**Hand-over note after the visit to a tunnelling contractor**

The customer lines road tunnels with wet-mix sprayed concrete and changes site often. He wants a truck-mounted shotcrete sprayer with a powered boom, which drives there on public roads and works without site air. We expect to sell ten a year. It is a premium product: lost shifts hurt him more than the price.

**Carrier (his standard truck).** 6x4 cab-over, 4,500 mm wheelbase plus 1,350 mm between the rear axles. The frame is 780 mm wide with its top 1,080 mm above the road. It has a front implement plate, a power take-off and 24 V.

**On the road.** At most 2.55 m wide without mirrors, 4.00 m high, 12 m long and 26 t laden.

**At work**
- The nozzle must reach 13 m above the road.
- It carries 150 kg at the nozzle, from the full hose, jet thrust and caked rebound, at any stretch the machine allows.
- It places 20 m³ of concrete an hour, with 51 bar at the pump for stiff mixes.
- Mixers can reach only one end of the truck while spraying goes on at the other. Their chutes need a loading edge no higher than 1.75 m.
- It makes its own spraying air, 10 m³/min at 7 bar.
- It carries accelerator in two exchangeable 1,000 L caged tanks, each 1,200 x 1,000 x 1,160 mm.
- Tunnel roads fall by up to 4 %.

**The operator.** He must see the jet strike the rock from close by, even at the crown. He must be kept out of dust and acid mist. If he works from an enclosed place, it needs two ways out, and he must be able to leave it with the engine stopped.

**Upkeep.** Everything gets wet, gritty and splashed. A plugged concrete line must come apart on site, piece by piece.

The designer's answer:

## Where the operator sits

The crown at 13 m decides the layout.

| Option | For | Against |
|---|---|---|
| Cabin on the deck, long boom | light boom | the eye is more than 10 m below the nozzle |
| Remote control from the road | no cabin to lift | the operator stands in dust and under fresh rock |
| Cabin hung under the boom's tip, spraying arm on the cabin | the eye follows the nozzle | about 2.1 t hangs at the boom's end |

I take the third. With the boom up, the cabin floor is about 7.5 m above the road. The price is a large lift cylinder and a limit on reach to the side.

## Folding it into 4.00 x 2.55 m

The turret stands over the rearmost axle, 770 mm ahead of the stabilizer legs, so a short closed box carries the side moment to them. A turret behind the cab would send it through metres of open frame.

For the road the boom lies forward above the machinery bays, and the cabin rests on two cradles on the deck. A fixed boom of full length would put the cabin's axis 0.7 m ahead of the front axle, inside the truck's cab. So the boom telescopes by 2,400 mm.

Spraying goes on over the tail, so the pump and hopper go on the nose, where mixers can reach them.

Nozzle height, with the boom at 65° and the arm at 70°: lift pivot 3.65 + boom 5.80 − drop to the arm's pivot 1.15 + arm 5.76 + nozzle 0.33 = 14.4 m.

## What each axis must hold

Estimated masses: hanger, cabin and operator 1.6 t, boom 1.6 t, arm and head 0.5 t, nozzle load 0.15 t. The worst case is everything level and stretched, on a 3° slope. "Available" is nine tenths of what relief pressure gives.

| Axis | Needed | Available | Drive |
|---|---|---|---|
| Slew | 221 kNm x sin 3° = 12 kNm | 38 kNm | 28:1 gearbox, ball ring |
| Lift | 116 + 49 + 57 + 22 = 244 kNm | 302 kNm | cylinder, 180 bore |
| Telescope | about 51 kN, weight and pad friction | 76 kN | cylinder, 100 bore |
| Cabin levelling | 51 kNm | 67 kNm | cylinder, 160 bore |
| Cabin swing | 32 kNm x sin 3° = 2 kNm | 28 kNm | 32:1 gearbox, ball ring |
| Arm tilt | 25 kNm | 35 kNm | cylinder, 100 bore |
| Lance | about 7 kN | 14 kN | cylinder, 63 bore |
| Nozzle roll and tilt | up to about 0.9 kNm | 1.0 kNm each | rotary actuators |

The swing drive looks oversized, but it also holds the stretched arm when the cabin is tipped. Both gearboxes have spring-applied brakes. The boom and arm cylinders have load-holding valves.

## A boom that slides under 118 kNm

The inner boom is a 300 x 300 x 10 box. Stretched, it bends at the outer boom's mouth with about 118 kNm: 118e6 / 1.05e6 mm³ = 112 N/mm², a third of S355's yield; fatigue at the boom's welds is still to be worked out.

The pads are then 940 mm apart, so the mouth pad bears about 155 kN on 140 x 260 mm, or 4.3 N/mm². Acetal takes about 20 before it shortens by 1 %. The outer boom is welded, and its inside will vary, so a stainless shim behind each pad is chosen to leave 0.5 mm of play.

## Pumping stiff mix

A squeeze pump is simpler but does not suit 51 bar. I choose two 200 mm conveying cylinders with a 600 mm stroke and an S-tube valve. At 270 mm/s they sweep 30.5 m³/h, or 27 m³/h after 0.25 s for each changeover. If they fill to 80 %, 22 m³/h is left.

At the other drives' 210 bar, the 100 mm drive cylinders would give 165 kN / 31,416 mm² = 52.5 bar. Nine tenths of that is 47 bar, too little. So the pump's relief is set to 230 bar, within the drive cylinders' 250. That gives 180.6 kN / 31,416 mm² = 57.5 bar, and 51.8 bar in use. A reducing valve holds the S-valve's cylinder at its 210 bar.

At 57.5 bar the two tie rods beside the working cylinder take 181 x 387 / 524 = 133 kN, or 67 kN each. M20 rods of class 8.8 bear 147 kN at rest; their preload and fatigue must be calculated before release. The S-valve is pushed toward the outlet with 5.75 x (43,744 - 16,513) = 157 kN, and as its inlet lies 203 mm off its axis, each bearing takes 251 x 203 / 705 = 72 kN. In the 80 mm shaft that makes 72 x 71 / 50.3 = 102 N/mm² of bending and 31 of tension, a fifth of 42CrMo4's yield of 650; the weld at its head still needs a fatigue sum. The conveying tube's hoop stress is 5.75 x 200 / 20 = 57.5 N/mm².

The line narrows from 125 to 65 mm over 1,000 mm, a cone gentle enough to keep the mix from arching.

## Ten a year: cut, saw and weld

This volume pays for no press tools or dies. Almost everything is flat plate, bent sheet or sawn box. Faces that need accuracy are machined after welding.

| Family | Material | Process |
|---|---|---|
| Subframe, turret, boom, arm | S355 | laser or plasma, saw, weld, paint |
| Bay skins and doors | DC01 sheet | laser, brake |
| Cabin | S355 and S235 | laser, brake, weld |
| Ring seats | S355 | milled 3 mm deep after welding |
| Pivot pins | 42CrMo4 | turned, induction-hardened, ground |
| Pivot bushes | phosphor bronze | turned |
| S-tube | cast steel | sand-cast |
| Wear plate, cutting ring | 450 HB steel, 42CrMo4 | laser; turned and hardened |
| Nozzle body and injection ring, tanks | stainless 304 | turned; laser and brake |

The S-tube is the one casting: its passage curves and narrows from 180 to 125 mm at once.

Bought: truck, compressor, oil pumps, valves, cylinders, slewing rings, gearboxes, rotary actuators, hoses and couplings.

## Getting concrete, oil and wires to a moving nozzle

Hoses rise through the turret's column and run along the boom in clamps, with slack loops for lift and telescope. Oil and wires pass the cabin's swing axis in a rotary union with a slip ring. Concrete, air and accelerator are too bulky or too dirty for that, so they pass outside in a free loop, which limits the swing to 360°.

The concrete line is three pipes and five hoses with cup couplings, so that a plug comes out length by length.

## Building and servicing

1. Build the body beside the truck: weld the subframe and bays, and fit the machines through the open roof and doors. The right bay's roofs are screwed on after that.
2. Lower the body onto the chassis and bolt it to the frame's webs with sixteen M20 bolts.
3. Add the turret, then the boom with cabin and arm, then the tanks and the pump.

The conveying pistons come out through the water box once their split couplings are off. A swinging flap empties the hopper.

## Check against the brief

| Target | Verdict |
|---|---|
| 2.55 x 4.00 x 12 m | length met, width and height only as drawn, without tolerances: 2.548 x 3.996 x 11.13 m |
| 26 t laden | at risk, to be weighed: 21 to 22.5 t estimated empty, plus about 3.6 t of accelerator and water, plus oil and fuel; 22.5 + 3.6 = 26.1 t is already over, so the body must get lighter, or the buyer must allow part-filled tanks, which he hasn't yet |
| Nozzle at 13 m | met, 14.4 m |
| 150 kg at the nozzle | drives suffice on estimated masses; structure to be load-tested |
| 20 m³/h | to be tested; depends on filling |
| 51 bar | not shown: 51.8 bar in use at 230 bar relief rests on an assumed tenth of loss; to be tested, and if it falls short, the relief must rise and the rods and valve be recalculated |
| Loading edge 1.75 m | met, 1.555 m |
| Air 10 m³/min at 7 bar | met, compressor rated at 12 |
| Two caged tanks | met, with 10 mm of play |
| 4 % fall | slew drive suffices; the controls allow 3°, which is 5 %; the slope's share in tipping must yet be added to the sums below |
| Operator's view, clean air, two exits | provided: hung cabin, filtered overpressure, door and break-out pane; to be tried |
| Leaving with the engine stopped | 24 V emergency pump lowers the cabin; to be timed |
| Line cleared in pieces | met, three pipes and five hoses uncouple one by one |
| Wet, grit and splash | sealed switch cabinet, greased pivots and a guard round the swing ring are drawn; to be tried under spray |
| Premium cost | not costed |

**Weak spots that stay open**
- The legs stand inside the truck's width. Full stretch makes about 221 kNm about the slew axis, but the controller allows only 140 to the side. That is about 100 about the leg line, against about 180 from the truck (16 t x 9.81 x 1.16 m). Full side reach is therefore barred. The 13 m height is not, as it needs about 97 kNm. Should the limit fail, full stretch puts about 177 on the leg line, too close to 180. So every sensor that the limit reads has two channels, and a safety-rated controller cuts the valves' power on any fault. A helper then starts the emergency pump in the left bay. With the valve bank's hand overrides he draws the boom in first, and then lowers the cabin, levelling it on the way. With the boom in, cabin, arm and load (2.25 t) hang 2.4 m closer, which leaves at most about 177 - 53 = 124 on the leg line.
- Width has 2 mm to spare and height 4 mm, less than welding may add. So the outermost fittings must move in, and the boom's lamps and the hanger's hood down, and every truck must be measured.
- The pump's mass hangs ahead of the front axle, whose load must be set against its rating before release, and weighed.
- The cabin's roof is not yet proven against falling rock. It must pass a falling-object test to ISO 3449 before anyone sprays from it; stiffening would eat into the lift's spare 58 kNm.

**Open points**
- The model that follows has no proven roof, which holds up its release.
- So do two tests: the concrete pump at 230 bar, and the moment limit with each sensor channel unplugged in turn.
- So do the sums and changes named above: fatigue of boom, tie rods and valve shaft, the rods' preload, the slope's share in tipping, the front axle's load, and the truck's mass, width and height.

design.py (build123d, millimetres) builds the pieces and their assembly, and ends with product, the parts list, where each made piece names the folder of its shop programs. Part 1 of 9:

FILE: design.py
"""Wet-mix on a 6x4 truck: a turret over the tandem carries a telescopic boom, the cabin hangs
under the boom's tip, and the spraying arm is pinned to the cabin. x: the truck's left, y: its tail, z: up."""
import math
from collections import namedtuple
from functools import cache

from build123d import *


def polar(radius, degrees, centre=(0, 0)):
    return centre[0] + radius * math.cos(math.radians(degrees)), centre[1] + radius * math.sin(math.radians(degrees))


def bolt_circle(diameter, count, first=0, centre=(0, 0)):
    return [polar(diameter / 2, first + 360 * k / count, centre) for k in range(count)]


def spaced(first, last, count):
    return [first + (last - first) * k / (count - 1) for k in range(count)]


def grid(us, vs):
    return [(u, v) for u in us for v in vs]


def corners(width, height, centre=(0, 0)):
    return grid((centre[0] - width / 2, centre[0] + width / 2), (centre[1] - height / 2, centre[1] + height / 2))


def rectangle(u0, u1, v0, v1, radius=0):
    return [(u0, v0, radius), (u1, v0, radius), (u1, v1, radius), (u0, v1, radius)]


def mirrored(half):
    """The corners of a symmetric outline from those of its right half."""
    return [*half, *((-u, *rest) for u, *rest in reversed(half))]


X, Y, Z = "X", "Y", "Z"
LEFT, RIGHT, BACK, FRONT, UP, DOWN = (1, 0, 0), (-1, 0, 0), (0, 1, 0), (0, -1, 0), (0, 0, 1), (0, 0, -1)
ORIGIN, SIDES = (0, 0, 0), (1, -1)
CUT = Mode.SUBTRACT
SLIP = 0.4  # play of a boss or tube in the cut opening where it is welded
CLEAR = {3: 3.4, 6: 6.6, 8: 9, 10: 11, 12: 13.5, 16: 17.5, 20: 22}  # clearance holes
PITCH = {6: 1, 8: 1.25, 10: 1.5, 12: 1.75, 16: 2, 20: 2.5, 27: 2}  # every screw is set with thread locker
HEXAGON = {8: (13, 5.3, 6.8), 10: (16, 6.4, 8.4), 12: (18, 7.5, 10.8), 16: (24, 10, 14.8), 20: (30, 12.5, 18)}  # flats, head, nut
SOCKET_HEAD = {6: (10, 5), 10: (16, 8), 12: (18, 10), 16: (24, 14), 20: (30, 17)}  # head, key

# ---- Pinned joints: bores are nominal, and the play comes off the pins
Lug = namedtuple("Lug", "pin width height thickness gap")  # height: from the base to the pin
LARGE_LUG, MEDIUM_LUG, SMALL_LUG = Lug(70, 150, 140, 40, 80), Lug(50, 120, 130, 25, 60), Lug(25, 60, 70, 15, 30)
Pin = namedtuple("Pin", "diameter length head head_height bolt flats", defaults=[False])  # flats: a stop beside its head keeps it from turning
PIN_PLAY, PIN_STOP, BUSH_PLAY = 0.08, (50, 20, 10), 0.1  # pressing in takes half of the bush's play
PIVOT, BOSS_D = 80, 140
BUSH_D, BUSH_LENGTH, BUSH_FLANGE_D, BUSH_FLANGE, BUSH_PRESS = 95, 80, 115, 3, 0.06
BUSH_BOSS_LENGTH, PIN_BOSS_LENGTH, GREASE_BACK = 100, 60, 20  # the grease way lies behind the flange
BUSH_BOSS_X, ARM_BOSS_X = 150, 80
PIN_BOSS_STEP = BUSH_BOSS_LENGTH + BUSH_FLANGE + 1
BOOM_PIN = Pin(PIVOT, 2 * (BUSH_BOSS_X + PIN_BOSS_STEP + PIN_BOSS_LENGTH), 95, 12, 16, True)
ARM_PIN = Pin(PIVOT, 2 * (ARM_BOSS_X + PIN_BOSS_STEP + PIN_BOSS_LENGTH), 95, 12, 16, True)
LARGE_PIN, MEDIUM_PIN, SMALL_PIN = (Pin(lug.pin, lug.gap + 2 * lug.thickness, *head) for lug, head in ((LARGE_LUG, (90, 12, 16, True)), (MEDIUM_LUG, (65, 10, 16, True)), (SMALL_LUG, (35, 6, 8))))
LARGE_CAP, MEDIUM_CAP, SMALL_CAP = (100, 10, 16), (65, 10, 16), (40, 5, 8)  # diameter, thickness, bolt

# ---- Slide pads reach out to the tubes' corners
PAD_PLAY = 0.5
Pad = namedtuple("Pad", "length width thickness frame bar screw")


def pad_screws(size, y):
    return [y + side * (size.length + size.bar) / 2 for side in SIDES]


# ---- Hydraulic cylinders, 210 bar
PRESSURE = 21  # N/mm2
Ram = namedtuple("Ram", "bore rod lug foot eye closed stroke push stop", defaults=[PRESSURE, 0])  # a long rod has a port relief (push), and a stop tube that keeps piston and gland apart
STEADY_T, STEADY_PLAY, STEADY_Y = 20, 2, 2900  # a steady near its mouth holds a long barrel, so that only the rod is a free column
STEADY_HALF, STEADY_BAR, STEADY_NIP, STEADY_SCREWS = 100, (36, 15), 0.5, grid((-80, 80), [STEADY_T / 2])  # the bar: width, thickness; the tips end a nip short, so that the bar clamps a pipe


def swung(pivot, foot, eye, span):
    """Closed length and stroke of a cylinder whose eye turns about the pivot through the span."""
    short, long = sorted(((Vector(*eye) - Vector(*pivot)).rotate(Axis.Z, angle) + Vector(*pivot) - Vector(*foot)).length for angle in span)
    return math.floor(short) - 1, math.ceil(long - short) + 3


# ---- Concrete line: grooved ends for cup couplings, DN125 (5.5 inch) and DN65 (3.5 inch)
PipeEnd = namedtuple("PipeEnd", "bore bead neck")
OUTLET_END, LINE_END, BEAD, NECK = PipeEnd(125, 148, 139), PipeEnd(65, 89, 80), 17, 20
SHELL_WALL, SHELL_EAR, SHELL_GAP, HOSE_END_LENGTH = 14, 12, 2, 140
LINE_PIPE_D, LINE_PIPE_LENGTH, COUPLING_TURN = 76.1, 1500, 55  # no length of the line is over 11 m, so that a plug can be cleared; turned so, both screws of a coupling are in reach
DECK_PIPE_START, DECK_PIPE_Z, ARM_PIPE_START = 1400, 1150, 1000

# ---- Hose clamps: two like halves on a plate, or on both faces of an arm
CLAMP_LENGTH, CLAMP_WIDTH, CLAMP_OUT, CLAMP_BASE = 270, 40, 50, (80, 20)
CLAMP_SCREWS = grid((15, CLAMP_LENGTH - 15), [0])
Clamp = namedtuple("Clamp", "half rise hoses")  # rise: from the plate's face to the hoses; hoses: where each lies, and its diameter
FEED_CLAMP = Clamp(52, 52, {"accelerator": (52, 28), "air": (102, 40), "concrete": (185, 85)})
OIL_CLAMP = Clamp(25, -CLAMP_BASE[1] - 8 - 25, {"cable": (52, 44), "supply": (102, 40), "swing": (145, 30), "level": (183, 30), "reach": (221, 30)})
HOSE_DIP, LOOP_SPAN, LOOP_BOTTOM, SWING_LOOP_Z = (230, 2800), (1750, 2950), 1750, 2400  # the hoses' slack for lift, reach and swing

# ---- Truck; the front axle is at y = 0
WHEELBASE, TANDEM, HUB_Z, TYRE_WIDTH, RIM_D = 4500, 1350, 530, 310, 572
AXLES = (0, WHEELBASE, WHEELBASE + TANDEM)
FRONT_TYRE_X, TWIN_TYRE_X, STUD_CIRCLE = 1070, (745, 1090), 335  # 22.5 inch wheels, ten M22 studs
RAIL_X, RAIL_BOTTOM, RAIL_TOP, RAIL_END, RAIL_T = 390, 790, 1080, 6670, 10
NOSE_Y, NOSE_BOLTS = -1400, grid((-350, -100, 400), (450, 720))  # front implement plate
TIE_Y, TIE_BOLTS = (1100, 2900, 5400, 6570), grid((-45, 45), [940])
PTO_AT, PTO_Y, CARDAN_D, CARDAN_FLANGE, CARDAN_BOLTS = (150, 930), 1000, 116, 10, bolt_circle(95, 4, 45)  # SAE 1410 flanges
OIL_PUMPS_Y, OIL_PUMPS_LENGTH, OIL_PUMPS_NOSE, PUMP_HANGER_T = 1400, 1080, 90, 20  # the pumps hang on the subframe
OIL_PUMPS_PILOT, OIL_PUMPS_BOLTS, GEAR_PUMP = 160, bolt_circle(200, 4, 45), (120, 140)  # ISO 3019-2 flange 160
CAB_ROWS = [(1200, 1195, -1410, 470), (1600, 1205, -1440, 470), (1930, 1200, -1420, 470), (2930, 1165, -1260, 450), (3050, 1125, -1190, 410), (3110, 1000, -1040, 320)]  # z, half width, front, back
CAB_BOW, CAB_WALL = 130, 40
SCREEN_FRAME, SCREEN = rectangle(-1135, 1135, 1925, 2900, 130), mirrored([(1085, 2060, 90), (1040, 2820, 70)])
DOOR_FRAME, DOOR_WINDOW = [(-1060, 2070, 50), (-150, 2130, 70), (-170, 2830, 80), (-1000, 2830, 50)], [(-1030, 2100, 35), (-180, 2158, 50), (-200, 2800, 60), (-975, 2800, 35)]
ARCH = [(-700, 670), (-610, 1200, 300), (-330, 1425, 300), (480, 1425, 40), (500, 1290, 40), (680, 1080, 200), (710, 460)]
GRILLE_SLOTS = [mirrored([(560, z, 20), (670, z + 90, 20)]) for z in (1270, 1470)]
CAB_FRONT_SEAMS, CAB_PRESSINGS = ([(1030, 1915), (955, 1585)], [(825, 1295), (775, 1215)]), (rectangle(-1170, 370, 1612, 1622), rectangle(240, 350, 2230, 2775, 30))
WIPERS = [[(x, 2062), (x + 30, 2062), (x - 380, 2130), (x - 150, 2140), (x - 150, 2156), (x - 820, 2128), (x - 820, 2112), (x - 440, 2126)] for x in (-150, 800)]
SPOT_X, SPOT_Y, SPOT_Z, BEACON_AT = (-655, -215, 215, 655), -930, 3340, (910, -660)

# ---- Subframe and deck
HALF_WIDTH, BODY_END = 1250, 6920
Member = namedtuple("Member", "axis width height wall length")  # a sawn box section
SUB_X, SUB_HEIGHT, BAR = RAIL_X - 40, 160, 60
SUB_TOP = RAIL_TOP + SUB_HEIGHT
DECK_Z, DECK_START, DECK_T, FLOOR_T = SUB_TOP + BAR, 1130, 4, 10
FLOOR_Z = DECK_Z + FLOOR_T
BAY_X, RIGHT_BAY_START, LEFT_BAY_START = 530, 1250, 3430
BAY_MIDDLE = (RIGHT_BAY_START + BODY_END) / 2
SEAT_SPAN, HOSE_WAY_Y, HOSE_WAY_Z = (5250, 6850), 5020, 1470
SEAT_WEB_Y, SEAT_BOX_T = (6290, 6835), 15  # a closed box takes the turret's side moment to the stabilizers
SUCTION = (4400, 1410)  # where the oil leaves its tank
TILT_SENSOR = (-240, 5360)  # the truck's own slope
CROSS_Y = (RIGHT_BAY_START + BAR / 2, 2350, LEFT_BAY_START, BAY_MIDDLE, SEAT_SPAN[0] - BAR / 2, BODY_END - BAR / 2)
SUBFRAME_RAIL = Member(Y, 80, SUB_HEIGHT, 8, 6000)
OUTRIGGER, OUTRIGGER_T = [(RAIL_X, 0), (RAIL_X, -140), (RAIL_X + 15, -140), (600, -32, 200), (1100, -12), (1100, 0)], 20  # under each cross member of the heavy right bay
CRADLE_OUTRIGGER = [(0, 0), (0, -150), (15, -150), (160, -95, 200), (2 * SUB_X - SUBFRAME_RAIL.width, -15), (2 * SUB_X - SUBFRAME_RAIL.width, 0)]  # from both faces of the left rail, under the cradles
CROSS_MEMBER = Member(X, BAR, BAR, 6, 2 * (HALF_WIDTH - BAR))
SILL = Member(Y, BAR, BAR, 4, BODY_END - DECK_START)
TIE_T = 15
MARKERS = [*grid([1], (1290, 2690, 3970, 6790)), *grid([-1], (3910, 6800))]  # side, y
REST_X, REST_Y, KEEL, KEEL_T, CRADLE_T = 290, CROSS_Y[:2], [(20, 1335), (85, 1430)], 20, 50  # for the road the cabin is set down in two cradles, which lock slew and swing
PLUG_HEAD, PLUG_SHANK = 3, [(-16, 0, -2), (-7, -5, 0.08), (-13, -11, 0.08)]  # from, to, and size over the tube's inside

# ---- Mudguards, side guards and tool box
MUDGUARD = [(3840, 560), (3840, 800), (4230, 1200), (6120, 1200), (6510, 800), (6510, 560)]
MUDGUARD_X, MUDGUARD_T = 600, 3
MUDGUARD_STAY = Member(X, 40, 40, 4, HALF_WIDTH - RAIL_X)
GUARD_Z, LEFT_GUARD_START, RIGHT_GUARD_START = (560, 955), 1430, 1270
LEFT_GUARD, RIGHT_GUARD = Member(Y, 30, 100, 3, 1420), Member(Y, 30, 100, 3, 2510)
GUARD_POST = Member(Z, 40, 40, 4, SUB_TOP - GUARD_Z[0] + 50)
GUARD_POSTS = [(1195, 1470), (1195, 2810), (-1195, 1370), (-1195, 3720)]
TOOL_BOX, TOOL_BOX_LIP, TOOL_LATCH = (840, 1240, 2980, 3740, 510, 990), 50, (3635, 740)
TOOL_BOX_HANGER = Member(Z, 40, 40, 4, SUB_TOP - TOOL_BOX[5])

# ---- Stabilizers
LEG_X, LEG_Y, LEG_SIZE, SLEEVE_SIZE, SLEEVE_BOTTOM, LEG_BOTTOM, LEG_STROKE, LEG_FOOT_T = 1160, 6770, 160, 180, 340, 250, 400, 15
STABILIZER_BEAM = Member(X, SLEEVE_SIZE, 260, 12, 2 * LEG_X - SLEEVE_SIZE)
LEG_SLEEVE, LEG = Member(Z, SLEEVE_SIZE, SLEEVE_SIZE, 8, 850), Member(Z, LEG_SIZE, LEG_SIZE, 8, 830)
LEG_PIN_Z, SLEEVE_PIN_Z = 300, 1130
SLEEVE_PIN, LEG_PIN = (MEDIUM_PIN._replace(length=size, flats=False) for size in (SLEEVE_SIZE, LEG_SIZE))
LEG_RAM = Ram(100, 70, MEDIUM_LUG._replace(gap=LEG_SIZE - 2 * LEG.wall - 1), (0, SLEEVE_PIN_Z), (0, LEG_PIN_Z), SLEEVE_PIN_Z - LEG_PIN_Z, LEG_STROKE)

# ---- Tail
TAIL_END, PLATFORM_TOP, PLATFORM_HALF, PLATFORM_Y = 8180, 1500, 1215, (7190, 8150)
TAIL_BEAM = Member(Y, 80, SUB_HEIGHT, 8, TAIL_END - 80 - BODY_END)
TAIL_CROSS = Member(X, 80, SUB_HEIGHT, 8, 2 * RAIL_X)
PLATFORM_POST = Member(Z, BAR, BAR, 4, PLATFORM_TOP - BAR - SUB_TOP)
PLATFORM_BAR = Member(X, BAR, BAR, 6, 2 * (PLATFORM_HALF - BAR))
PLATFORM_SIDE = Member(Y, BAR, BAR, 4, PLATFORM_Y[1] + BAR / 2 - BODY_END - 2)
TANK_SIZE, TANK_PLAY, TANK_Y, TANK_HOOP = (1200, 1000, 1160), 10, sum(PLATFORM_Y) / 2, 18  # 1,000 litre container; the play is to its stops and its neighbour
TANK_X, STRAP_Y, TANK_OUTLET = (TANK_SIZE[0] + TANK_PLAY) / 2, (TANK_Y - 215, TANK_Y + 215), (TANK_SIZE[0] / 2 + 40, 150)
STOP_T, STOP_RISE, BRACE_ENDS = 10, 90, ((340, 1120), (1030, 1465))
LAMP_Y, LAMP_SPAN, LAMP_Z, LAMP_BRACKET_T, LAMP_SIZE = 7900, 700, 1150, 6, (480, 150, 70)
LAMP_SCREWS = grid((-180, 180), [LAMP_Z])
TRAY_Z, TRAY_T, TRAY_HALF = 490, 8, 1010
UNDERRUN = [(1150, 7600), (1150, 7690), (900, 7790)]
DOSING_AT, DOSING_BOLTS = (0, 7570), corners(900, 200)
VESSEL_AT, VESSEL_BOLTS = (-870, 7280), corners(200, 200)
PIPE_SLEEVE, PIPE_SLEEVE_Y = (100, 4.8, 350), (30, 940)  # diameter, wall, length
TAIL_PIPE, TAIL_PIPE_AT, TAIL_PIPE_ANGLE = (90, 4, 1290), (1090, BODY_END + 2, PLATFORM_TOP - BAR - PIPE_SLEEVE[0] / 2), 16

# ---- Machinery bays
POST, BAY_TOP, SKIN_T, DOOR_T, DOOR_GAP = 50, 2945, 2, 3, 5
POST_TOP = BAY_TOP - SKIN_T - POST
OUTER_POST_X, INNER_POST_X = HALF_WIDTH - POST / 2, BAY_X + SKIN_T + POST / 2
RIGHT_POSTS, LEFT_POSTS = (RIGHT_BAY_START + SKIN_T + POST / 2, 2060, 3670, 5310, BODY_END - POST / 2), (5330, BODY_END - POST / 2)
ROOF_STARTS, ROOF_SCREW_Y = (RIGHT_BAY_START, BAY_MIDDLE), spaced(110, BODY_END - BAY_MIDDLE - 110, 3)
ROOF_SCREWS = grid((-OUTER_POST_X, -INNER_POST_X), ROOF_SCREW_Y)
ROOF_SLOT = 10  # the middle screws place a roof, and those at its ends stand in slots of this length
SLOPE_FOOT, SLOPE_END = 2180, 5100
BAY_POST = Member(Z, POST, POST, 4, POST_TOP - FLOOR_Z)
RIGHT_RAIL, LEFT_RAIL = (Member(Y, POST, POST, wall, BODY_END - posts[0] + POST / 2) for wall, posts in ((6, RIGHT_POSTS), (4, LEFT_POSTS)))
Door = namedtuple("Door", "start end top opening")  # opening: y0, y1, z0, z1
HINGE_RISE = 8
DOOR_BOTTOM, PLANK, GRILLE_LAP, LATCH_HOLE, LATCH_Z, LATCH_IN = FLOOR_Z + 10, 215, 30, 88, 1590, 98
LATCH_GRIP, KEEPER_T, RIB_IN, RIB_T, DOOR_SWING = 50, 8, 42, 6, 90
STRUT_FOOT, STRUT_EYE, STRUT_OFFSET = (-200, -20), (-620, -44), (RIB_IN + DOOR_GAP) / 2  # from the hinges: along the door, and out of its face
STRUT_CLOSED, STRUT_STROKE = math.dist(STRUT_FOOT, STRUT_EYE), 250


def between(a, b):
    return a + POST / 2 + DOOR_GAP, b - POST / 2 - DOOR_GAP, POST_TOP - DOOR_GAP


COOLER_DOOR = Door(*between(*RIGHT_POSTS[0:2]), (1360, 1975, 1390, 2010))
COOLER_RISE = 800  # from its lower grille to the upper
WATER_DOOR = Door(*between(*RIGHT_POSTS[1:3]), None)
COMPRESSOR_DOOR = Door(*between(*RIGHT_POSTS[2:4]), (3885, 5015, 1455, 2490))
ENGINE_DOOR = Door(*between(*RIGHT_POSTS[3:5]), (5780, 6590, 1655, 2180))
OIL_DOOR = Door(4045, LEFT_POSTS[0] - POST / 2 - DOOR_GAP, 2320, (4335, 5000, 1430, 2120))
CABINET_DOOR = Door(*between(*LEFT_POSTS), (6200, 6590, 1580, 2120))
JAMB = Member(Z, POST, POST, 4, OIL_DOOR.top + DOOR_GAP - FLOOR_Z)
TOOL_LID = Door(TOOL_BOX[2] + DOOR_GAP, TOOL_BOX[3] - DOOR_GAP, TOOL_BOX[5] - TOOL_BOX_LIP - DOOR_GAP, None)
RIGHT_DOORS, LEFT_DOORS = (COOLER_DOOR, WATER_DOOR, COMPRESSOR_DOOR, ENGINE_DOOR), (OIL_DOOR, CABINET_DOOR)
VENT, RIM_IN, RIM_T, SKIRT_LENGTH, SHELF_Z = (3640, 3910, 1950, 2130), 18, 4, 1505, 1725
SKIRT_HEIGHT, SKIRT_Z = 115, SUB_TOP + 20
WASH_WAY = rectangle(710, 790, 1340, 1420, 30)  # for the wash-down hose
TAIL_STOP, DOOR_SCREWS = (-960, 1860), corners(36, 86, (ENGINE_DOOR.end - RIB_IN - RIB_T / 2, 2122))  # the screws stand astride the door's rear rib
STEP_Y, STEP_X, STEP_DEPTH, STEP_T, SLOPE_T = (3650, 4070, 4490), (960, 1220), 230, 4, 3
SLOPE = math.atan2(BAY_TOP - SLOPE_FOOT, SLOPE_END - LEFT_BAY_START)
LAMP_NICHE, NICHE_LAMP = [(1170, 2740), (1040, 2880), (730, 2880), (880, 2640), (1020, 2660)], (970, 2780)

# ---- Machines in the bays
Stand = namedtuple("Stand", "x y width length height")  # its four bolts lie 30 inside the corners of width x length
COOLER, COMPRESSOR = Stand(-950, 1660, 400, 620, 1400), Stand(-890, 5300, 600, 2900, 1300)
WATER_TANK, OIL_TANK, CABINET = Stand(-890, 2870, 600, 1400, 900), Stand(890, 4480, 580, 860, 620), Stand(900, 6400, 400, 700, 900)
VALVE_BANK, WASHER, AUX_PUMPS = Stand(900, 5540, 520, 340, 420), Stand(890, 3790, 480, 300, 350), Stand(900, 5860, 520, 240, 380)
TANK_T, TANK_FOOT, TANK_FOOT_T, CABINET_LIP = 3, (380, 110), 10, 25
TANK_FOOT_BOLTS = grid((-150, 150), [30])
DIP_AT, DIP_TUBE, OIL_SPIGOT, BAFFLE_Y = (-150, 600), (33.7, 2.6, 900), (76.1, 3.6, 50), (-230, 230)  # tubes: diameter, wall, length
CABINET_WAY, CABINET_SEAL, CABINET_FRAME_T, CABINET_HINGE_Z = (304, 24, 879), (15, 7, 2), 6, (200, 700)  # the opening: half width, from, to; the seal: width, thickness, squeeze
CABINET_LATCHES = grid([CABINET_WAY[0] - LATCH_IN - DOOR_GAP], CABINET_HINGE_Z)
ENTRY_Z, ENTRY_SLOT, ENTRY_SIZE, ENTRY_SCREWS = 150, (270, 50), (320, 80, 10), corners(296, 56)
ENTRY_CABLES = {"valve bank": 10, "enable valve": 8, "dump valve": 8, "battery": 20, "turret": 24, "emergency pump": 14, "concrete pump": 14, "compressor": 12, "tail stop": 12}
ENTRY_HOLES = dict(zip(ENTRY_CABLES, spaced(-116, 116, len(ENTRY_CABLES))))
FLOOR_WAYS = [(660, 6800), (-660, 6810), (-660, 3730)]
EXHAUST_D, EXHAUST_AT, EXHAUST_DROP = 89, (160, 1290), 690  # the tailpipe, on the compressor's skid. It blows down behind the rear wheels
CONTROLLER_AT, RELAY_AT, BOARD_AT = (-160, 680), (170, 680), (0, 400)
CABINET_SCREWS = [(at[0] + side * 105, at[1]) for at in (CONTROLLER_AT, RELAY_AT) for side in SIDES]
BOARD_SIZE, BOARD_T, BOARD_RISE = (120, 70), 1.6, 10
BOARD_HOLES = corners(BOARD_SIZE[0] - 10, BOARD_SIZE[1] - 10)

# ---- Slewing rings and their drives
MODULE, PINION_TEETH, BACKLASH, PINION_FACE = 10, 17, 0.6, 90
PINION_ROUND = 78  # the radius at which the round of the pinion's roots begins
SLEW_RATIO, SWING_RATIO = 28, 32  # of the gearboxes; the swing holds the stretched arm with the cabin tipped. Stalled, the hardened pinions bear 320 and 370 N/mm2
Ring = namedtuple("Ring", "teeth bore race plain_circle gear_circle bolts bolt height first")
SLEW_RING, SWING_RING = Ring(95, 600, 770, 680, 850, 16, 20, 100, 11.25), Ring(62, 350, 480, 410, 550, 12, 16, 100, 0)
DOWEL_D, DOWEL_LENGTH, DOWEL_RISE = 12, 30, 12  # two dowels in each fixed ring and each gearbox set the teeth's centres
FACING, SEAT_BORE = 3, 560  # all four seats of the rings are milled so deep after welding, flat within 0.1
SLEW_ACCESS, SWING_ACCESS = polar(SLEW_RING.plain_circle / 2, -90), polar(SWING_RING.gear_circle / 2, -135)  # turning brings each covered screw under its hole
RING_STEP, RING_THREAD = 10, 70
SLEW_CENTRES, SWING_CENTRES = (MODULE * (ring.teeth + PINION_TEETH) / 2 for ring in (SLEW_RING, SWING_RING))
GEARBOX_SHAFT, GEARBOX_PILOT, GEARBOX_FLANGE = 62, 130, 20
GEARBOX_BOLTS, GEARBOX_DOWELS = corners(130, 230), grid([0], (-115, 115))
SPLINES, SPLINE_TOP, SPLINE_WIDTH = 8, 36, 12  # ISO 14, 8 x 62 x 72

# ---- Turret; its y runs along the boom
SLEW_Y, SLEW_ANGLE, SLEW_RANGE, SEAT_TOP, SEAT_T = 6000, 190, (-190, 170), 1280, 40
SLEW_RING_Z = SEAT_TOP - FACING
FOOT_Z, FOOT_T, FOOT_D = SLEW_RING_Z + SLEW_RING.height - FACING, 40, 920
COLUMN_Z, COLUMN_TOP, COLUMN_BACK, COLUMN_FRONT, COLUMN_WEB = FOOT_Z + FOOT_T, 2980, -270, 250, -85
CHEEK_X, CHEEK_T, TURRET_WEB_T, TURRET_WEB_TOP = 270, 20, 10, 2650
FOOT_SLOT, FOOT_SLOT_Y, FOOT_SLOT_RADIUS, TRIM_T = (332, 142), -165, 66, 6  # the hoses' way
LIFT_PIVOT, LIFT_RANGE = (-620, 3650), (-10, 65)
TURRET_TAIL, TURRET_TAIL_LEAN, TURRET_TAIL_LENGTH = (-575, 3090), 19, 520
JUNCTION_BOX, JUNCTION_AT = (360, 250, 130), (20, 290)
JUNCTION_BOLTS = corners(JUNCTION_BOX[0] + 30, JUNCTION_BOX[1] - 40)

# ---- Boom
BOOM_Z, BOOM_START, BOOM_MOUTH, BOOM_INSIDE, BOOM_WIDTH = 3530, -380, 3250, 340, 380
FLANGE_T, WEB_T, HEEL_T, COLLAR_T, SADDLE_T = 15, 8, 20, 15, 30
BOOM_BOTTOM, BOOM_TOP = BOOM_Z - BOOM_INSIDE / 2 - FLANGE_T, BOOM_Z + BOOM_INSIDE / 2 + FLANGE_T
COLLARS, COLLAR_TOP = (1050, 2140, BOOM_MOUTH - 2 * COLLAR_T), 3790
INNER_SIZE, INNER_WALL, INNER_START, INNER_END, BOOM_STROKE = 300, 10, -350, 3380, 2400
BOOM_SHIM = 3  # behind each pad; picked from sheet of 0.5 to 6 to suit the welded boom, it sets the pad's play
BOOM_PAD = Pad(140, 260, (BOOM_INSIDE - INNER_SIZE) / 2 - PAD_PLAY - BOOM_SHIM, 12, 30, 10)
BOOM_PAD_Y, BOOM_HEEL_PAD_Y = 3090, -250
BOOM_PAD_SCREWS = pad_screws(BOOM_PAD, BOOM_PAD_Y)
MOUTH_BOLTS = [*grid(spaced(2895, 3180, 4), [3600]), *grid(spaced(2855, 3140, 4), [3380])]
HEAD_START, HEAD_T, HEAD_TOP = 3270, 40, 3860
LIFT_FOOT, LIFT_EYE = (170, COLUMN_Z + LARGE_LUG.height), (150, BOOM_BOTTOM - SADDLE_T - LARGE_LUG.height)
HEAD_BOTTOM = BOOM_Z - INNER_SIZE / 2 - HEAD_T
REACH_FOOT, REACH_EYE = ((y, HEAD_BOTTOM - MEDIUM_LUG.height) for y in (560, HEAD_START + MEDIUM_LUG.width / 2))
REACH_LUG = MEDIUM_LUG._replace(height=BOOM_BOTTOM - SADDLE_T - REACH_FOOT[1])  # it stands on the saddle

# ---- Hanger
LEVEL_PIVOT, LEVEL_RANGE, SWING_Y, SWING_RANGE = (3500, 3400), (-65, 10), 4365, (-350, 10)
ROOF_TOP, ROOF_RING_T, ROOF_RING_WIDTH = 3320, 30, 70
SWING_RING_Z = ROOF_TOP + ROOF_RING_T - FACING
UNION_D, UNION_FLATS, UNION_BOLTS, UNION_FLANGE, UNION_PORT_Z = 150, 130, bolt_circle(200, 4, 45), 12, 3260  # oil and wires pass the swing axis in a rotary union
UNION_HEAD_D, UNION_INLET = 140, 35
HANGER_Z, HANGER_T, HANGER_D, HANGER_TOP, HANGER_FRONT = SWING_RING_Z + SWING_RING.height - FACING, 25, 990, 3700, 4720
LEVEL_EYE, LEVEL_FOOT = (INNER_END + HEAD_T + MEDIUM_LUG.height, 3790), (HANGER_FRONT - MEDIUM_LUG.height, 3640)
GUARD_T, GUARD_DROP, HANGER_SHOULDER = 3, 105, 3590
HOOD_START, HOOD_END, HOOD_TOP, HOOD_DROP, HOOD_T = 3860, 4400, 3995, 200, 4
HOOD_SLOPE = math.atan2(HOOD_DROP, HOOD_END - HOOD_START)
FLOOD_AT, FLOOD_ANGLES = [(-330, 4670), (370, 4620)], (8, -20)
SLEW_SHOULDER, SWING_SHOULDER = SEAT_T + RING_STEP - FACING, HANGER_T + RING_STEP - FACING  # where the pinions sit on their shafts
BOOM_LAMPS = [(-130, 620), (130, 1950)]  # both stand on the boom's flange, and stay under the 4 m of the road
LIFT_SENSOR, REACH_SENSOR, LEVEL_SENSOR = (640, BOOM_Z), (2850, BOOM_Z), (3950, 3580)
WIRE_X, WIRE_END = 225, 3300  # the reach sensor's wire ends at a small lug on the boom's head

# ---- The boom's cylinders
LIFT_RAM = Ram(180, 110, LARGE_LUG, LIFT_FOOT, LIFT_EYE, *swung(LIFT_PIVOT, LIFT_FOOT, LIFT_EYE, LIFT_RANGE))
REACH_RAM = Ram(100, 70, MEDIUM_LUG, REACH_FOOT, REACH_EYE, REACH_EYE[0] - REACH_FOOT[0], BOOM_STROKE, 16, 100)
LEVEL_RAM = Ram(160, 70, MEDIUM_LUG, LEVEL_FOOT, LEVEL_EYE, *swung(LEVEL_PIVOT, LEVEL_EYE, LEVEL_FOOT, LEVEL_RANGE))

# ---- Cabin; its origin lies under the swing axis, and it faces +y
CABIN_HALF, CABIN_BOTTOM, CABIN_T, CABIN_FLOOR_T, CABIN_ROOF_T, CABIN_FRONT_T = 500, 1430, 5, 8, 15, 8
CABIN_FLOOR, CABIN_CEILING = CABIN_BOTTOM + CABIN_FLOOR_T, ROOF_TOP - CABIN_ROOF_T
CABIN_BACK = [(CABIN_HALF, -460), (CABIN_HALF, -510), (370, -600)]
CABIN_FRONT, CABIN_WAIST, CABIN_BROW, CABIN_TOE = 680, 2480, 420, 790
CABIN_WINDOW = [(-365, 2330, 40), (460, 2330, 40), (400, 2900, 600), (130, 3200, 100), (-365, 3200, 130)]
CABIN_DOOR = [(-420, 1470, 20), (700, 1470, 20), (610, 2450), (370, 3260, 70), (-420, 3260, 20)]
DOORWAY, DOORWAY_T, DOOR_SEAL = [(-365, 1560, 120), (565, 1560, 120), (565, 2450, 300), (325, 3200, 120), (-365, 3200, 130)], 12, (20, 3)
DOOR_PANEL, STIFFENER_T, STIFFENER_WIDTH = rectangle(-329, 470, 1596, 2310, 85), 10, 30
CABIN_BEAM = Member(X, 100, 100, 8, 2 * (CABIN_HALF - CABIN_T) - DOORWAY_T)
CABIN_BEAMS = [*grid([CABIN_FRONT - CABIN_FRONT_T - CABIN_BEAM.width / 2], (1800, 2340)), (CABIN_BROW - 90, CABIN_CEILING - CABIN_BEAM.height / 2)]
CABIN_HINGE_Z, CABIN_LATCH, GLASS_LAP = (1560, 2250, 3150), (520, 2150), 15
WINDSCREEN, WINDSCREEN_T = (840, 720), 8
HATCH, HATCH_Z, HATCH_HINGE_Z, KEEPER_NOTCH = (570, 380), 1660, (1550, 1770), 20  # it opens on the filters of the air unit
HATCH_LOCK = (HATCH[0] / 2 + KEEPER_NOTCH - LATCH_IN, HATCH_Z)
AIR_UNIT, AIR_POCKET, AIR_UNIT_BOLTS = (640, 195, 440), 70, corners(690, 80, (0, -470))  # behind the seat
AIR_WAYS, AIR_WAY = grid([0], (-560, -460)), (400, 40)  # in the floor: the intake under the filters, and the way out under the relief flap
WIPER_AT, WIPER_PARK, WIPER_SWEEP, WIPER_BLADE, WIPER_SCREWS = (-370, 405), 10, 78, (200, 740), grid((-50, 140), [0])  # in the windscreen's plane
SEAT_Y, DESK_Y = -100, 420
SEAT_BOLTS, DESK_BOLTS = corners(340, 340, (0, SEAT_Y)), corners(260, 140, (0, DESK_Y))
BROW_SLOPE = math.degrees(math.atan2(CABIN_FRONT - CABIN_BROW, CABIN_CEILING - CABIN_WAIST))
GRAB_TOP = polar(125, 90 + BROW_SLOPE, (CABIN_FRONT, CABIN_WAIST))
GRAB_RAIL = [(CABIN_HALF - 22, *at) for at in ((CABIN_FRONT, 1750), (CABIN_TOE + 40, 1750), polar(130, BROW_SLOPE, GRAB_TOP), GRAB_TOP)]  # on the cabin's front, inside the truck's width
ARM_X, ARM_PIVOT, ARM_CHEEK_X = 90, (1000, 2250), 200
TILT_FOOT = (ARM_PIVOT[0] + 120, ARM_PIVOT[1] - 360)
CAM_T, CAM_SQUARE, LOCK_HOLE = 5, 14, 40
CAM_Z = -CABIN_T - DOORWAY_T - CAM_T
ARM_VALVES_Z, ARM_VALVES_BOLTS = 1540, corners(380, 110)
CABIN_LAMP = (430, 1040, 2450)
DUCT_SPAN, DUCT_HALF, DUCT_DEPTH, DUCT_LIP, DUCT_T = (CABIN_T - CABIN_HALF + 1, CABIN_HALF - CABIN_T - DOORWAY_T - 1), 100, 90, 35, 3  # shields the operator from the only oil hose in the cabin
DUCT_SCREWS, DUCT_CABLE_X = grid((-380, 380), (-DUCT_HALF - 20, DUCT_HALF + 20)), 190

# ---- Spraying arm; its origin is the pivot, and y runs along the lance
ARM_ANGLE, ARM_RANGE, ARM_START, LANCE_START, LANCE_STROKE = 27.5, (-57.5, 42.5), 100, 130, 2400
ARM_TUBE, LANCE_TUBE = Member(Y, 160, 200, 8, 3120), Member(Y, 120, 160, 6, 3240)
ARM_MOUTH, LANCE_END, LANCE_PLATE_T = ARM_START + ARM_TUBE.length, LANCE_START + LANCE_TUBE.length, 20
ARM_GAP = (ARM_TUBE.width - LANCE_TUBE.width) / 2 - ARM_TUBE.wall
ARM_PAD, ARM_PAD_Y, ARM_HEEL_PAD_Y = Pad(90, 96, ARM_GAP - PAD_PLAY, 8, 20, 8), 3120, 195
ARM_PAD_SCREWS = pad_screws(ARM_PAD, ARM_PAD_Y)
ARM_SADDLE = (ARM_TUBE.width - 4 * ARM_TUBE.wall, 300, 20)
TILT_LUG = (1340, -ARM_TUBE.height / 2 - ARM_SADDLE[2] - MEDIUM_LUG.height)
TILT_EYE = polar(math.hypot(*TILT_LUG), ARM_ANGLE + math.degrees(math.atan2(TILT_LUG[1], TILT_LUG[0])), ARM_PIVOT)
TILT_RAM = Ram(100, 56, MEDIUM_LUG, TILT_FOOT, TILT_EYE, *swung(ARM_PIVOT, TILT_FOOT, TILT_EYE, ARM_RANGE))
LANCE_FOOT, LANCE_EYE = ((y, ARM_TUBE.height / 2 + SMALL_LUG.height) for y in (560, LANCE_END - SMALL_LUG.height))
LANCE_RAM = Ram(63, 45, SMALL_LUG, LANCE_FOOT, LANCE_EYE, LANCE_EYE[0] - LANCE_FOOT[0], LANCE_STROKE, 5, 180)
HOSE_CLIP_Y, UNION_AT = (900, 1750, 2600), (125, 3120, 48)

# ---- Spray head
ROLL_DROP, ROLL_LENGTH, ROLL_ANGLE, NOZZLE_ANGLE, NOZZLE_RANGE = 260, 270, -18, -100, 120
ACTUATOR_D, ACTUATOR_FLANGE, ACTUATOR_BOLTS, OUTPUT_BOLTS = 140, 15, bolt_circle(176, 4, 45), bolt_circle(84, 4, 45)
BRACKET_T, BRACKET_DROP, NOZZLE_AXIS_Y, OUTPUT_DROP = 15, 100, 160, 25
FRAME_BACK, WOBBLE_Z, GIMBAL_Y, CONE = -105, -135, 110, 5  # the jet wobbles by CONE degrees
MOTOR_PILOT, MOTOR_BOLTS, MOTOR_SHAFT, SHAFT_FLAT = 82.5, [(-53, 0), (53, 0)], 25, 10  # SAE A flange
ECCENTRIC_D, ECCENTRIC_SPAN, TAIL_D, TAIL_ROOM = 70, (-85, -20), 17, (25, 24)  # the room behind the bearing: diameter, depth
BEARING_D, BEARING_WIDTH, BALL_D, BALL_WIDTH = 30, 10, 25, 14  # ISO 12240-1 GE17; the tail slides in its ball, so that the gimbal may lie 3 off the motor's axis
BALL_BACK = GIMBAL_Y - ECCENTRIC_SPAN[1] + BEARING_WIDTH / 2
THROW = BALL_BACK * math.tan(math.radians(CONE))
GIMBAL_SIZE, KING_D, TRUNNION_D, CARRIER_T, CARRIER_BACK = 60, 25, 12, 8, -80
TRUNNION_LENGTH, TRUNNION_PLAY = 10, 1  # the screws' shoulders, and the welded carrier's end play on the block
NOZZLE_DROP, NOZZLE_D, NOZZLE_SPAN, RING_D, RING_HALF, TIP_THREAD = 150, 100, (-90, 105), 145, 45, 95
PORT, PORT_FACE, PORT_X = 27, 40, 69  # two ports M27 x 2 with spot faces for ISO 9974 studs
NOZZLE_NUT = (125, 17)  # DIN 981 KM19: it holds the body in the ring, with or without the tip
TIP_START = RING_HALF + NOZZLE_NUT[1]
SEAL_Y, TIP_END, THREAD_RUN_OUT = (-30, 32), 220, 6
SEAL_BORES = (NOZZLE_D, 97)  # stepped, so that the leading seal passes the ports untouched
NOZZLE_GROOVES = [(bore - 4.8, y - 2, y + 2) for bore, y in zip(SEAL_BORES, SEAL_Y)] + [(88, -14, 14), (LINE_END.neck, NOZZLE_SPAN[0] + BEAD, NOZZLE_SPAN[0] + BEAD + NECK)]  # diameter, from, to
KING_HEAD, CARRIER_X = -OUTPUT_DROP - BRACKET_T - WOBBLE_Z - GIMBAL_SIZE / 2 - 0.15, GIMBAL_SIZE / 2 + TRUNNION_PLAY / 2

# ---- Concrete pump; it lies across the truck's nose, and y counts from its middle
PUMP_Y, VALVE_Z, CYLINDER_Y, CYLINDER_Z, PUMP_BORE, PUMP_STROKE = -2330, 820, 125, 660, 200, 600
VALVE_SWING = math.degrees(math.atan2(CYLINDER_Y, VALVE_Z - CYLINDER_Z))
VALVE_RADIUS = math.hypot(CYLINDER_Y, VALVE_Z - CYLINDER_Z)
CYLINDERS = grid((CYLINDER_Y, -CYLINDER_Y), [CYLINDER_Z])
HOPPER_X, HOPPER_T, VALVE_WALL_T, OUTLET_WALL_T, HOPPER_TOP = (305, 900), 10, 25, 25, 1485
HOPPER_LINE = [(0, 450), (150, 450), (305, 590), (305, 1000), (405, 1360), (405, HOPPER_TOP)]
VALVE_WALL_X, OUTLET_X, GASKET_T, GASKET_SQUEEZE = HOPPER_X[0] - VALVE_WALL_T, HOPPER_X[1] + OUTLET_WALL_T, 4, 1
COVER_X, COVER_T = OUTLET_X + GASKET_T - GASKET_SQUEEZE, 30
COVER, MANHOLE = mirrored([(180, 420, 30), (335, 590, 30), (335, 965, 30), (130, 1060, 30)]), mirrored([(150, 508, 30), (232, 530, 30), (280, 590, 30), (280, 900, 60), (100, 1000, 60)])
COVER_BOLTS, COVER_WASHER = mirrored([(110, 475), (310, 630), (310, 785), (310, 940), (110, 1030)]), (37, 21)  # the bolts draw the cover onto washers that lie in the gasket
DUMP_D, DUMP_SEAT_T, FLAP_D, FLAP_T, FLAP_PLAY = 160, 20, 210, 15, 0.1  # the clean-out in the hopper's floor
FLAP_DROP = 4  # two turns of both hand screws let the flap down, so that its O-ring swings clear of the seat
FLAP_ARM, FLAP_CLAMP, FLAP_SWING, FLAP_GROOVE = 160, 290, 75, (192, 7, 4)  # from the pivot to the opening and to the hand screw; the groove: outside, width, depth
FLAP_NOSE, FLAP_TAPER = FLAP_D / 2 - FLAP_ARM / 2, 30
FLAP_STOP = polar(60, FLAP_SWING + FLAP_TAPER, polar(FLAP_NOSE + DOWEL_D / 2, FLAP_SWING + FLAP_TAPER + 90))
WEAR_T, WEAR_SCREWS = 25, mirrored([(250, 740), (222, 566), (35, 552)])
CONVEYOR_D, CONVEYOR_LENGTH, PISTON_LENGTH, BOX_WALL_T, BOX_BACK_T, BOX_LENGTH = 220, 665, 80, 20, 30, 145
COLLAR_D, COLLAR_FLANGE, COLLAR_SEAL = 238, 20, (231, 3.2)  # the seal's recess: diameter, depth
TROUGH_HALF, DRAIN_AT, LID_T = 246, (0, 565), 5  # the tie rods pass outside the water
BOX_X = HOPPER_X[0] - CONVEYOR_LENGTH
BOX_END = BOX_X - BOX_WALL_T - BOX_LENGTH - BOX_BACK_T
BUTTON, SPACER_D, SPACER_LENGTH, SPACER_SEAT = [(40, 0), (40, 13), (56, 13), (56, 25)], 84, 85, 16  # rod and piston each end in a button; with the spacer out, the piston is drawn into the water box
SPACER_SCREWS = [(18, 22), (-18, SPACER_LENGTH - 22)]
PISTON_BACK = BOX_X - BOX_WALL_T + 2  # at the end of its suction stroke
ROD_END = PISTON_BACK - BUTTON[-1][1] - SPACER_LENGTH
LID_SCREWS = grid([BOX_X - BOX_WALL_T / 2], (-230, 230))
TIE_RODS, DRIVE_BOLTS = mirrored([(262, 700), (262, 620)]), corners(120, 120)  # the rods are of class 8.8
RING_FACE, CUTTING_RING, SPRING_T, SPRING_SQUEEZE = HOPPER_X[0] + WEAR_T + 0.1, (236, 180, 35), 15, 3  # outside, bore, length
SEAT_RING = (266, RING_FACE + 15, 400)  # outside, from, to
BEND_END, BEND_WALL, JOURNAL_D, SHOULDER_X, NOSE_D, JOURNAL_END = 850, 14, 180, 974, 145, 1013
VALVE_FLOAT = 5  # so far the valve can be set each way: its journal floats, and takes up the weldments' errors and the wear of ring and plate
HOUSING_D, HOUSING_SPAN, OUTLET_GREASE_X = 240, (920, 1035), 968
OUTLET_BUSH_D, OUTLET_BUSH_LENGTH, WIPER_T, JOURNAL_SEAL = 205, 53, 12, (170, 15)  # the bush runs in grease between wiper and seal, and its lip backs the seal
OUTLET_BUSH_END = HOUSING_SPAN[0] + WIPER_T + OUTLET_BUSH_LENGTH
ELBOW_RADIUS, ELBOW_OUT, ELBOW_LEG, REDUCER_LENGTH, REDUCER_FALL = 135, 150, 175, 1000, 25  # a cone of 3.4 degrees, in which the mix does not arch; it lies inside the truck's width
ELBOW_FLANGE, ELBOW_BOLTS = (236, 14), corners(130, 168)
REDUCER_EYE, REDUCER_EYE_HALF, REDUCER_EYE_MOUTH = (490, 10, 110.5), 65, 98  # from the wide end, thickness, bore
REDUCER_ARM = Member(X, BAR, BAR, 4, HOUSING_SPAN[1] + ELBOW_OUT + REDUCER_EYE_HALF - 10 - VALVE_WALL_X)
SWING_ARM_X, SWING_ARM_T, SHAFT_HEAD = 340, 60, (96, HOPPER_X[0] + 11)  # the head: diameter, from
VALVE_BOSS_X = HOPPER_X[0] - BUSH_BOSS_LENGTH
VALVE_LUG, VALVE_PIN = Lug(40, 80, 70, 20, 40), Pin(40, 80, 52, 8, 16)
SERRATION, SPLINE_LENGTH, SHAFT_NECK, HUB_D, HUB_LENGTH = (50, 1.5, 0.12), 70, (70, 25), 120, 95  # involute spline: teeth, module, play; the hob runs out in the neck: diameter, length
VALVE_NUT, SHAFT_THREAD, SHAFT_TIP = (95, 28), (65, 2, 46), 36  # lock nut KMT 13: diameter, width; its thread: diameter, pitch, length; how far the shaft stands out of the hub
# The nut draws the cutting ring onto the wear plate, and 1.5 turns more squeeze the rubber spring. It takes the valve's thrust of 157 kN through the hub to the bush's flange, the only axial stop
LEVER_X, LEVER_LENGTH = VALVE_BOSS_X - BUSH_FLANGE - 0.1 - HUB_LENGTH + VALVE_PIN.length / 2, 150
BRACKET_X = LEVER_X - VALVE_PIN.length / 2 - 15
VALVE_EYE, VALVE_FOOT = polar(LEVER_LENGTH, 90 + VALVE_SWING, (0, VALVE_Z)), (475, VALVE_Z + 135)
VALVE_RAM = Ram(63, 28, VALVE_LUG, VALVE_FOOT, VALVE_EYE, *swung((0, VALVE_Z), VALVE_FOOT, VALVE_EYE, (0, -2 * VALVE_SWING)))
AGITATOR_Z, AGITATOR_SHAFT, PADDLE_X = 1110, Member(X, 50, 50, 5, 535), spaced(55, 480, 4)
AGITATOR_GAP = (HOPPER_X[1] - HOPPER_X[0] - AGITATOR_SHAFT.length) / 2
GRATE_Z, VIBRATOR_Y, LEDGE, RIM_TUBE, SPLASH_TOP = 1440, 295, 80, 70, 1750
BUFFER_HEIGHT, GRATE_BOLTS = 30, corners(280, 676)
PUMP_ARM, PUMP_ARM_X, PUMP_ARM_TOP = Member(Y, 100, 140, 8, 1435), (VALVE_WALL_X - 50, BOX_END + 80), 540
MOUNT_T, GUARD_BEAM, GUARD_Y, GUARD_TOP = 25, Member(X, 80, 220, 5, 2200), -2900, 700
GUARD_LAMP_X, POLE_X = 920, -1075

COVER_SCREWS = grid(spaced(-680, 430, 6), [GUARD_Y - 10])
ACCUMULATOR_X, ACCUMULATOR_Z, ACCUMULATOR_BOLTS = 1095, VALVE_Z + HOUSING_D / 2, bolt_circle(240, 4, 45)
BOX_TOP, BOX_BACK_TOP, REEL_AT, REEL_D, REEL_X, AXLE_D = 800, 940, (130, 1540), 820, (-880, -1120), 60
REEL_POST_T, REEL_POST_WIDTH, REEL_POST_FOOT = 25, 120, 770  # reel post and valve block hang on the box's back, and leave its lid free
REEL_BRAKE = (65, 5, 1)  # diameter, thickness, squeeze
REEL_TIP_X = REEL_X[1] - 6 - REEL_BRAKE[1] + REEL_BRAKE[2]
PUMP_VALVES_AT, PUMP_VALVES_BOLTS = (-140, 875), grid([0], (-110, 110))
COVER_SEAM_X, COVER_LATCH = -520, (-645, 1115)


# ---- Features. Each adds to, or cuts from, the part that is being built. Points across X are (y, z), across Y (x, z), across Z (x, y).
def across(axis, at):
    return {X: Plane.YZ.offset(at), Y: Plane.XZ.offset(-at), Z: Plane.XY.offset(at)}[axis]


def push(sketch, axis, start, end, mode=Mode.ADD):
    extrude(across(axis, start) * sketch, amount=end - start, dir={X: LEFT, Y: BACK, Z: UP}[axis], mode=mode)


def outline(corners):
    """A sketch through corners (u, v), or (u, v, radius) where they are rounded."""
    with BuildSketch() as sketch:
        Polygon(*[corner[:2] for corner in corners], align=None)
        for u, v, *radius in corners:
            if radius and radius[0]:
                fillet(sketch.vertices().sort_by_distance((u, v, 0))[0], radius[0])
    return sketch.sketch


def ear(centre, radius, before, after):
    """The corner of an outline that rounds off about centre, between the corners before and after it."""
    ways = [Vector(*point[:2]) - Vector(*centre) for point in (before, after)]
    turn = math.copysign(1, ways[0].cross(ways[1]).Z)
    a, b = (way.normalized().rotate(Axis.Z, side * math.degrees(math.acos(radius / way.length))) for way, side in zip(ways, (-turn, turn)))
    corner = Vector(*centre) + (a + b) * (radius / (1 + a.dot(b)))
    return corner.X, corner.Y, radius


def prism(axis, start, end, corners, mode=Mode.ADD):
    push(outline(corners), axis, start, end, mode)


def lofted(axis, sections, mode=Mode.ADD, ruled=True):
    """Through sections (where along the axis, corners)."""
    loft([across(axis, at) * outline(corners) for at, corners in sections], ruled=ruled, mode=mode)


def block(x0, x1, y0, y1, z0, z1, radius=0, axis=Z, mode=Mode.ADD):
    spans = {X: sorted((x0, x1)), Y: sorted((y0, y1)), Z: sorted((z0, z1))}
    along = spans.pop(axis)
    prism(axis, *along, rectangle(*(value for span in spans.values() for value in span), radius), mode)


def rounds(axis, start, end, diameter, *centres, mode=Mode.ADD):
    with BuildSketch() as sketch:
        with Locations(*centres or [(0, 0)]):
            Circle(diameter / 2)
    push(sketch.sketch, axis, start, end, mode)


def holes(axis, start, end, diameter, *centres):
    rounds(axis, start, end, diameter, *centres, mode=CUT)


def blind_threads(axis, face, way, size, depth, *centres):
    """Tapped so deep from the face, which looks that way (1 or -1) along the axis; the drill goes three pitches further."""
    for diameter, deep in ((size, depth), (size - PITCH[size], depth + 3 * PITCH[size])):
        holes(axis, *sorted((face, face - way * deep)), diameter, *centres)


def pads(axis, start, end, width, height, *centres, radius=0, mode=Mode.ADD):
    with BuildSketch() as sketch:
        with Locations(*centres or [(0, 0)]):
            RectangleRounded(width, height, radius) if radius else Rectangle(width, height)
    push(sketch.sketch, axis, start, end, mode)


def slots(axis, start, end, width, height, *centres, radius=0):
    pads(axis, start, end, width, height, *centres, radius=radius, mode=CUT)


def box_section(axis, start, end, width, height, wall, centre=(0, 0)):
    pads(axis, start, end, width, height, centre, radius=2 * wall)
    slots(axis, start, end, width - 2 * wall, height - 2 * wall, centre, radius=wall)


def pipe(axis, start, end, diameter, wall, centre=(0, 0)):
    rounds(axis, start, end, diameter, centre)
    holes(axis, start, end, diameter - 2 * wall, centre)


def turned(profile, axis=Z, at=(0, 0, 0), mode=Mode.ADD):
    """Revolves a profile of (diameter, height) corners about the axis through at."""
    way, out = {X: (LEFT, BACK), Y: (BACK, UP), Z: (UP, LEFT)}[axis]
    sketch = outline([(diameter / 2, height, *radius) for diameter, height, *radius in profile])
    revolve(Plane(at, out, Vector(out).cross(Vector(way))) * sketch, Axis(at, way), mode=mode)


def folded(axis, start, end, line, thickness):
    """Sheet bent along the axis: line is one of its faces, and the metal lies to the left of it."""
    points = [Vector(*point) for point in line]
    normals = [Vector(a.Y - b.Y, b.X - a.X).normalized() for a, b in zip(points, points[1:])]
    inside, near, far = 1.5 * thickness, [], []
    for point, a, b in zip(points, [normals[0], *normals], [*normals, normals[-1]]):
        radii = (0, 0) if a is b else (inside + thickness, inside) if a.cross(b).Z > 0 else (inside, inside + thickness)
        other = point + (a + b) * (thickness / (1 + a.dot(b)))
        near.append((point.X, point.Y, radii[0]))
        far.append((other.X, other.Y, radii[1]))
    prism(axis, start, end, near + far[::-1])


def bent(points, diameter, radius, wall=0):
    """Rod or tube along points, with bends of one radius."""
    with BuildLine() as path:
        FilletPolyline(*points, radius=radius) if len(points) > 2 else Line(*points)
    with BuildSketch(Plane(points[0], z_dir=Vector(points[1]) - Vector(points[0]))) as section:
        Circle(diameter / 2)
        if wall:
            Circle(diameter / 2 - wall, mode=CUT)
    sweep(section.sketch, path.wire())


# ---- Placing
def copies(piece, places=(Location(),), frame=Location()):
    return [frame * place * piece for place in places]


def pair(inner, thickness):
    """The places of a plate that stands on both sides of x = 0."""
    return [Pos(X=inner), Pos(X=-inner - thickness)]


def screwed(way, height, centres):
    """The places of fasteners whose heads look the given way and bear at that height."""
    k = [abs(value) for value in way].index(1)
    return [Plane((*centre[:k], height, *centre[k:]), z_dir=way).location for centre in centres]


# ---- Standard fasteners
def hexagon(start, end, flats):
    with BuildSketch() as sketch:
        RegularPolygon(flats / 2, 6, major_radius=False)
    push(sketch.sketch, Z, start, end)


@cache
def make_bolt(size, length):
    with BuildPart() as piece:
        hexagon(0, HEXAGON[size][1], HEXAGON[size][0])
        rounds(Z, -length, 0, size)
    return piece.part


@cache
def make_cap_screw(size, length):
    with BuildPart() as piece:
        rounds(Z, 0, size, SOCKET_HEAD[size][0])
        rounds(Z, -length, 0, size)
    return piece.part


@cache
def make_nut(size):
    with BuildPart() as piece:
        hexagon(0, HEXAGON[size][2], HEXAGON[size][0])
        holes(Z, 0, HEXAGON[size][2], size)
    return piece.part


def flat_ring(outside, bore, thickness):
    with BuildPart() as piece:
        pipe(Z, 0, thickness, outside, (outside - bore) / 2)
    return piece.part


def make_dowel():
    with BuildPart() as piece:
        rounds(Z, DOWEL_RISE - DOWEL_LENGTH, DOWEL_RISE, DOWEL_D)
        chamfer(piece.edges().filter_by(GeomType.CIRCLE), 1)
    return piece.part


def o_ring(bore, cord):
    with BuildPart() as piece:
        Torus((bore + cord) / 2, cord / 2)
    return piece.part


# ---- Pieces that the pinned joints share
def lug(size):
    """Stands on z = 0, with its bore along x."""
    with BuildPart() as piece:
        block(0, size.thickness, -size.width / 2, size.width / 2, 0, size.height)
        rounds(X, 0, size.thickness, size.width, (0, size.height))
        holes(X, 0, size.thickness, size.pin, (0, size.height))
    return piece.part


def make_large_lug():
    return lug(LARGE_LUG)


def make_medium_lug():
    return lug(MEDIUM_LUG)


def make_small_lug():
    return lug(SMALL_LUG)


def pin_profile(size):
    """From the tip at z = 0 down to the head."""
    shank, end = size.diameter - PIN_PLAY, -size.length - size.head_height
    return [(shank - 2, 0), (shank, -3), (shank, -size.length), (size.head, -size.length), (size.head, end + 1), (size.head - 2, end)]


def head_flats(size):
    return size.diameter + 2


def pin(size):
    with BuildPart() as piece:
        profile = pin_profile(size)
        turned([(0, 0), *profile, (0, profile[-1][1])])
        holes(Z, -2.5 * size.bolt, 0, size.bolt)
        holes(Z, -3 * size.bolt, 0, size.bolt - PITCH[size.bolt])
        if size.flats:
            slots(Z, profile[-1][1], -size.length, size.head, 20, *((0, side * (head_flats(size) / 2 + 10)) for side in SIDES))
    return piece.part


def make_pin_stop():
    with BuildPart() as piece:
        pads(Z, -PIN_STOP[2], 0, *PIN_STOP[:2], radius=3)
    return piece.part


def make_boom_pin():
    return pin(BOOM_PIN)


def make_large_pin():
    return pin(LARGE_PIN)


def make_medium_pin():
    return pin(MEDIUM_PIN)


def make_small_pin():
    return pin(SMALL_PIN)


def cap(diameter, thickness, bolt):
    with BuildPart() as piece:
        rounds(Z, 0, thickness, diameter)
        holes(Z, 0, thickness, CLEAR[bolt])
    return piece.part


def make_large_cap():
    return cap(*LARGE_CAP)


def make_medium_cap():
    return cap(*MEDIUM_CAP)
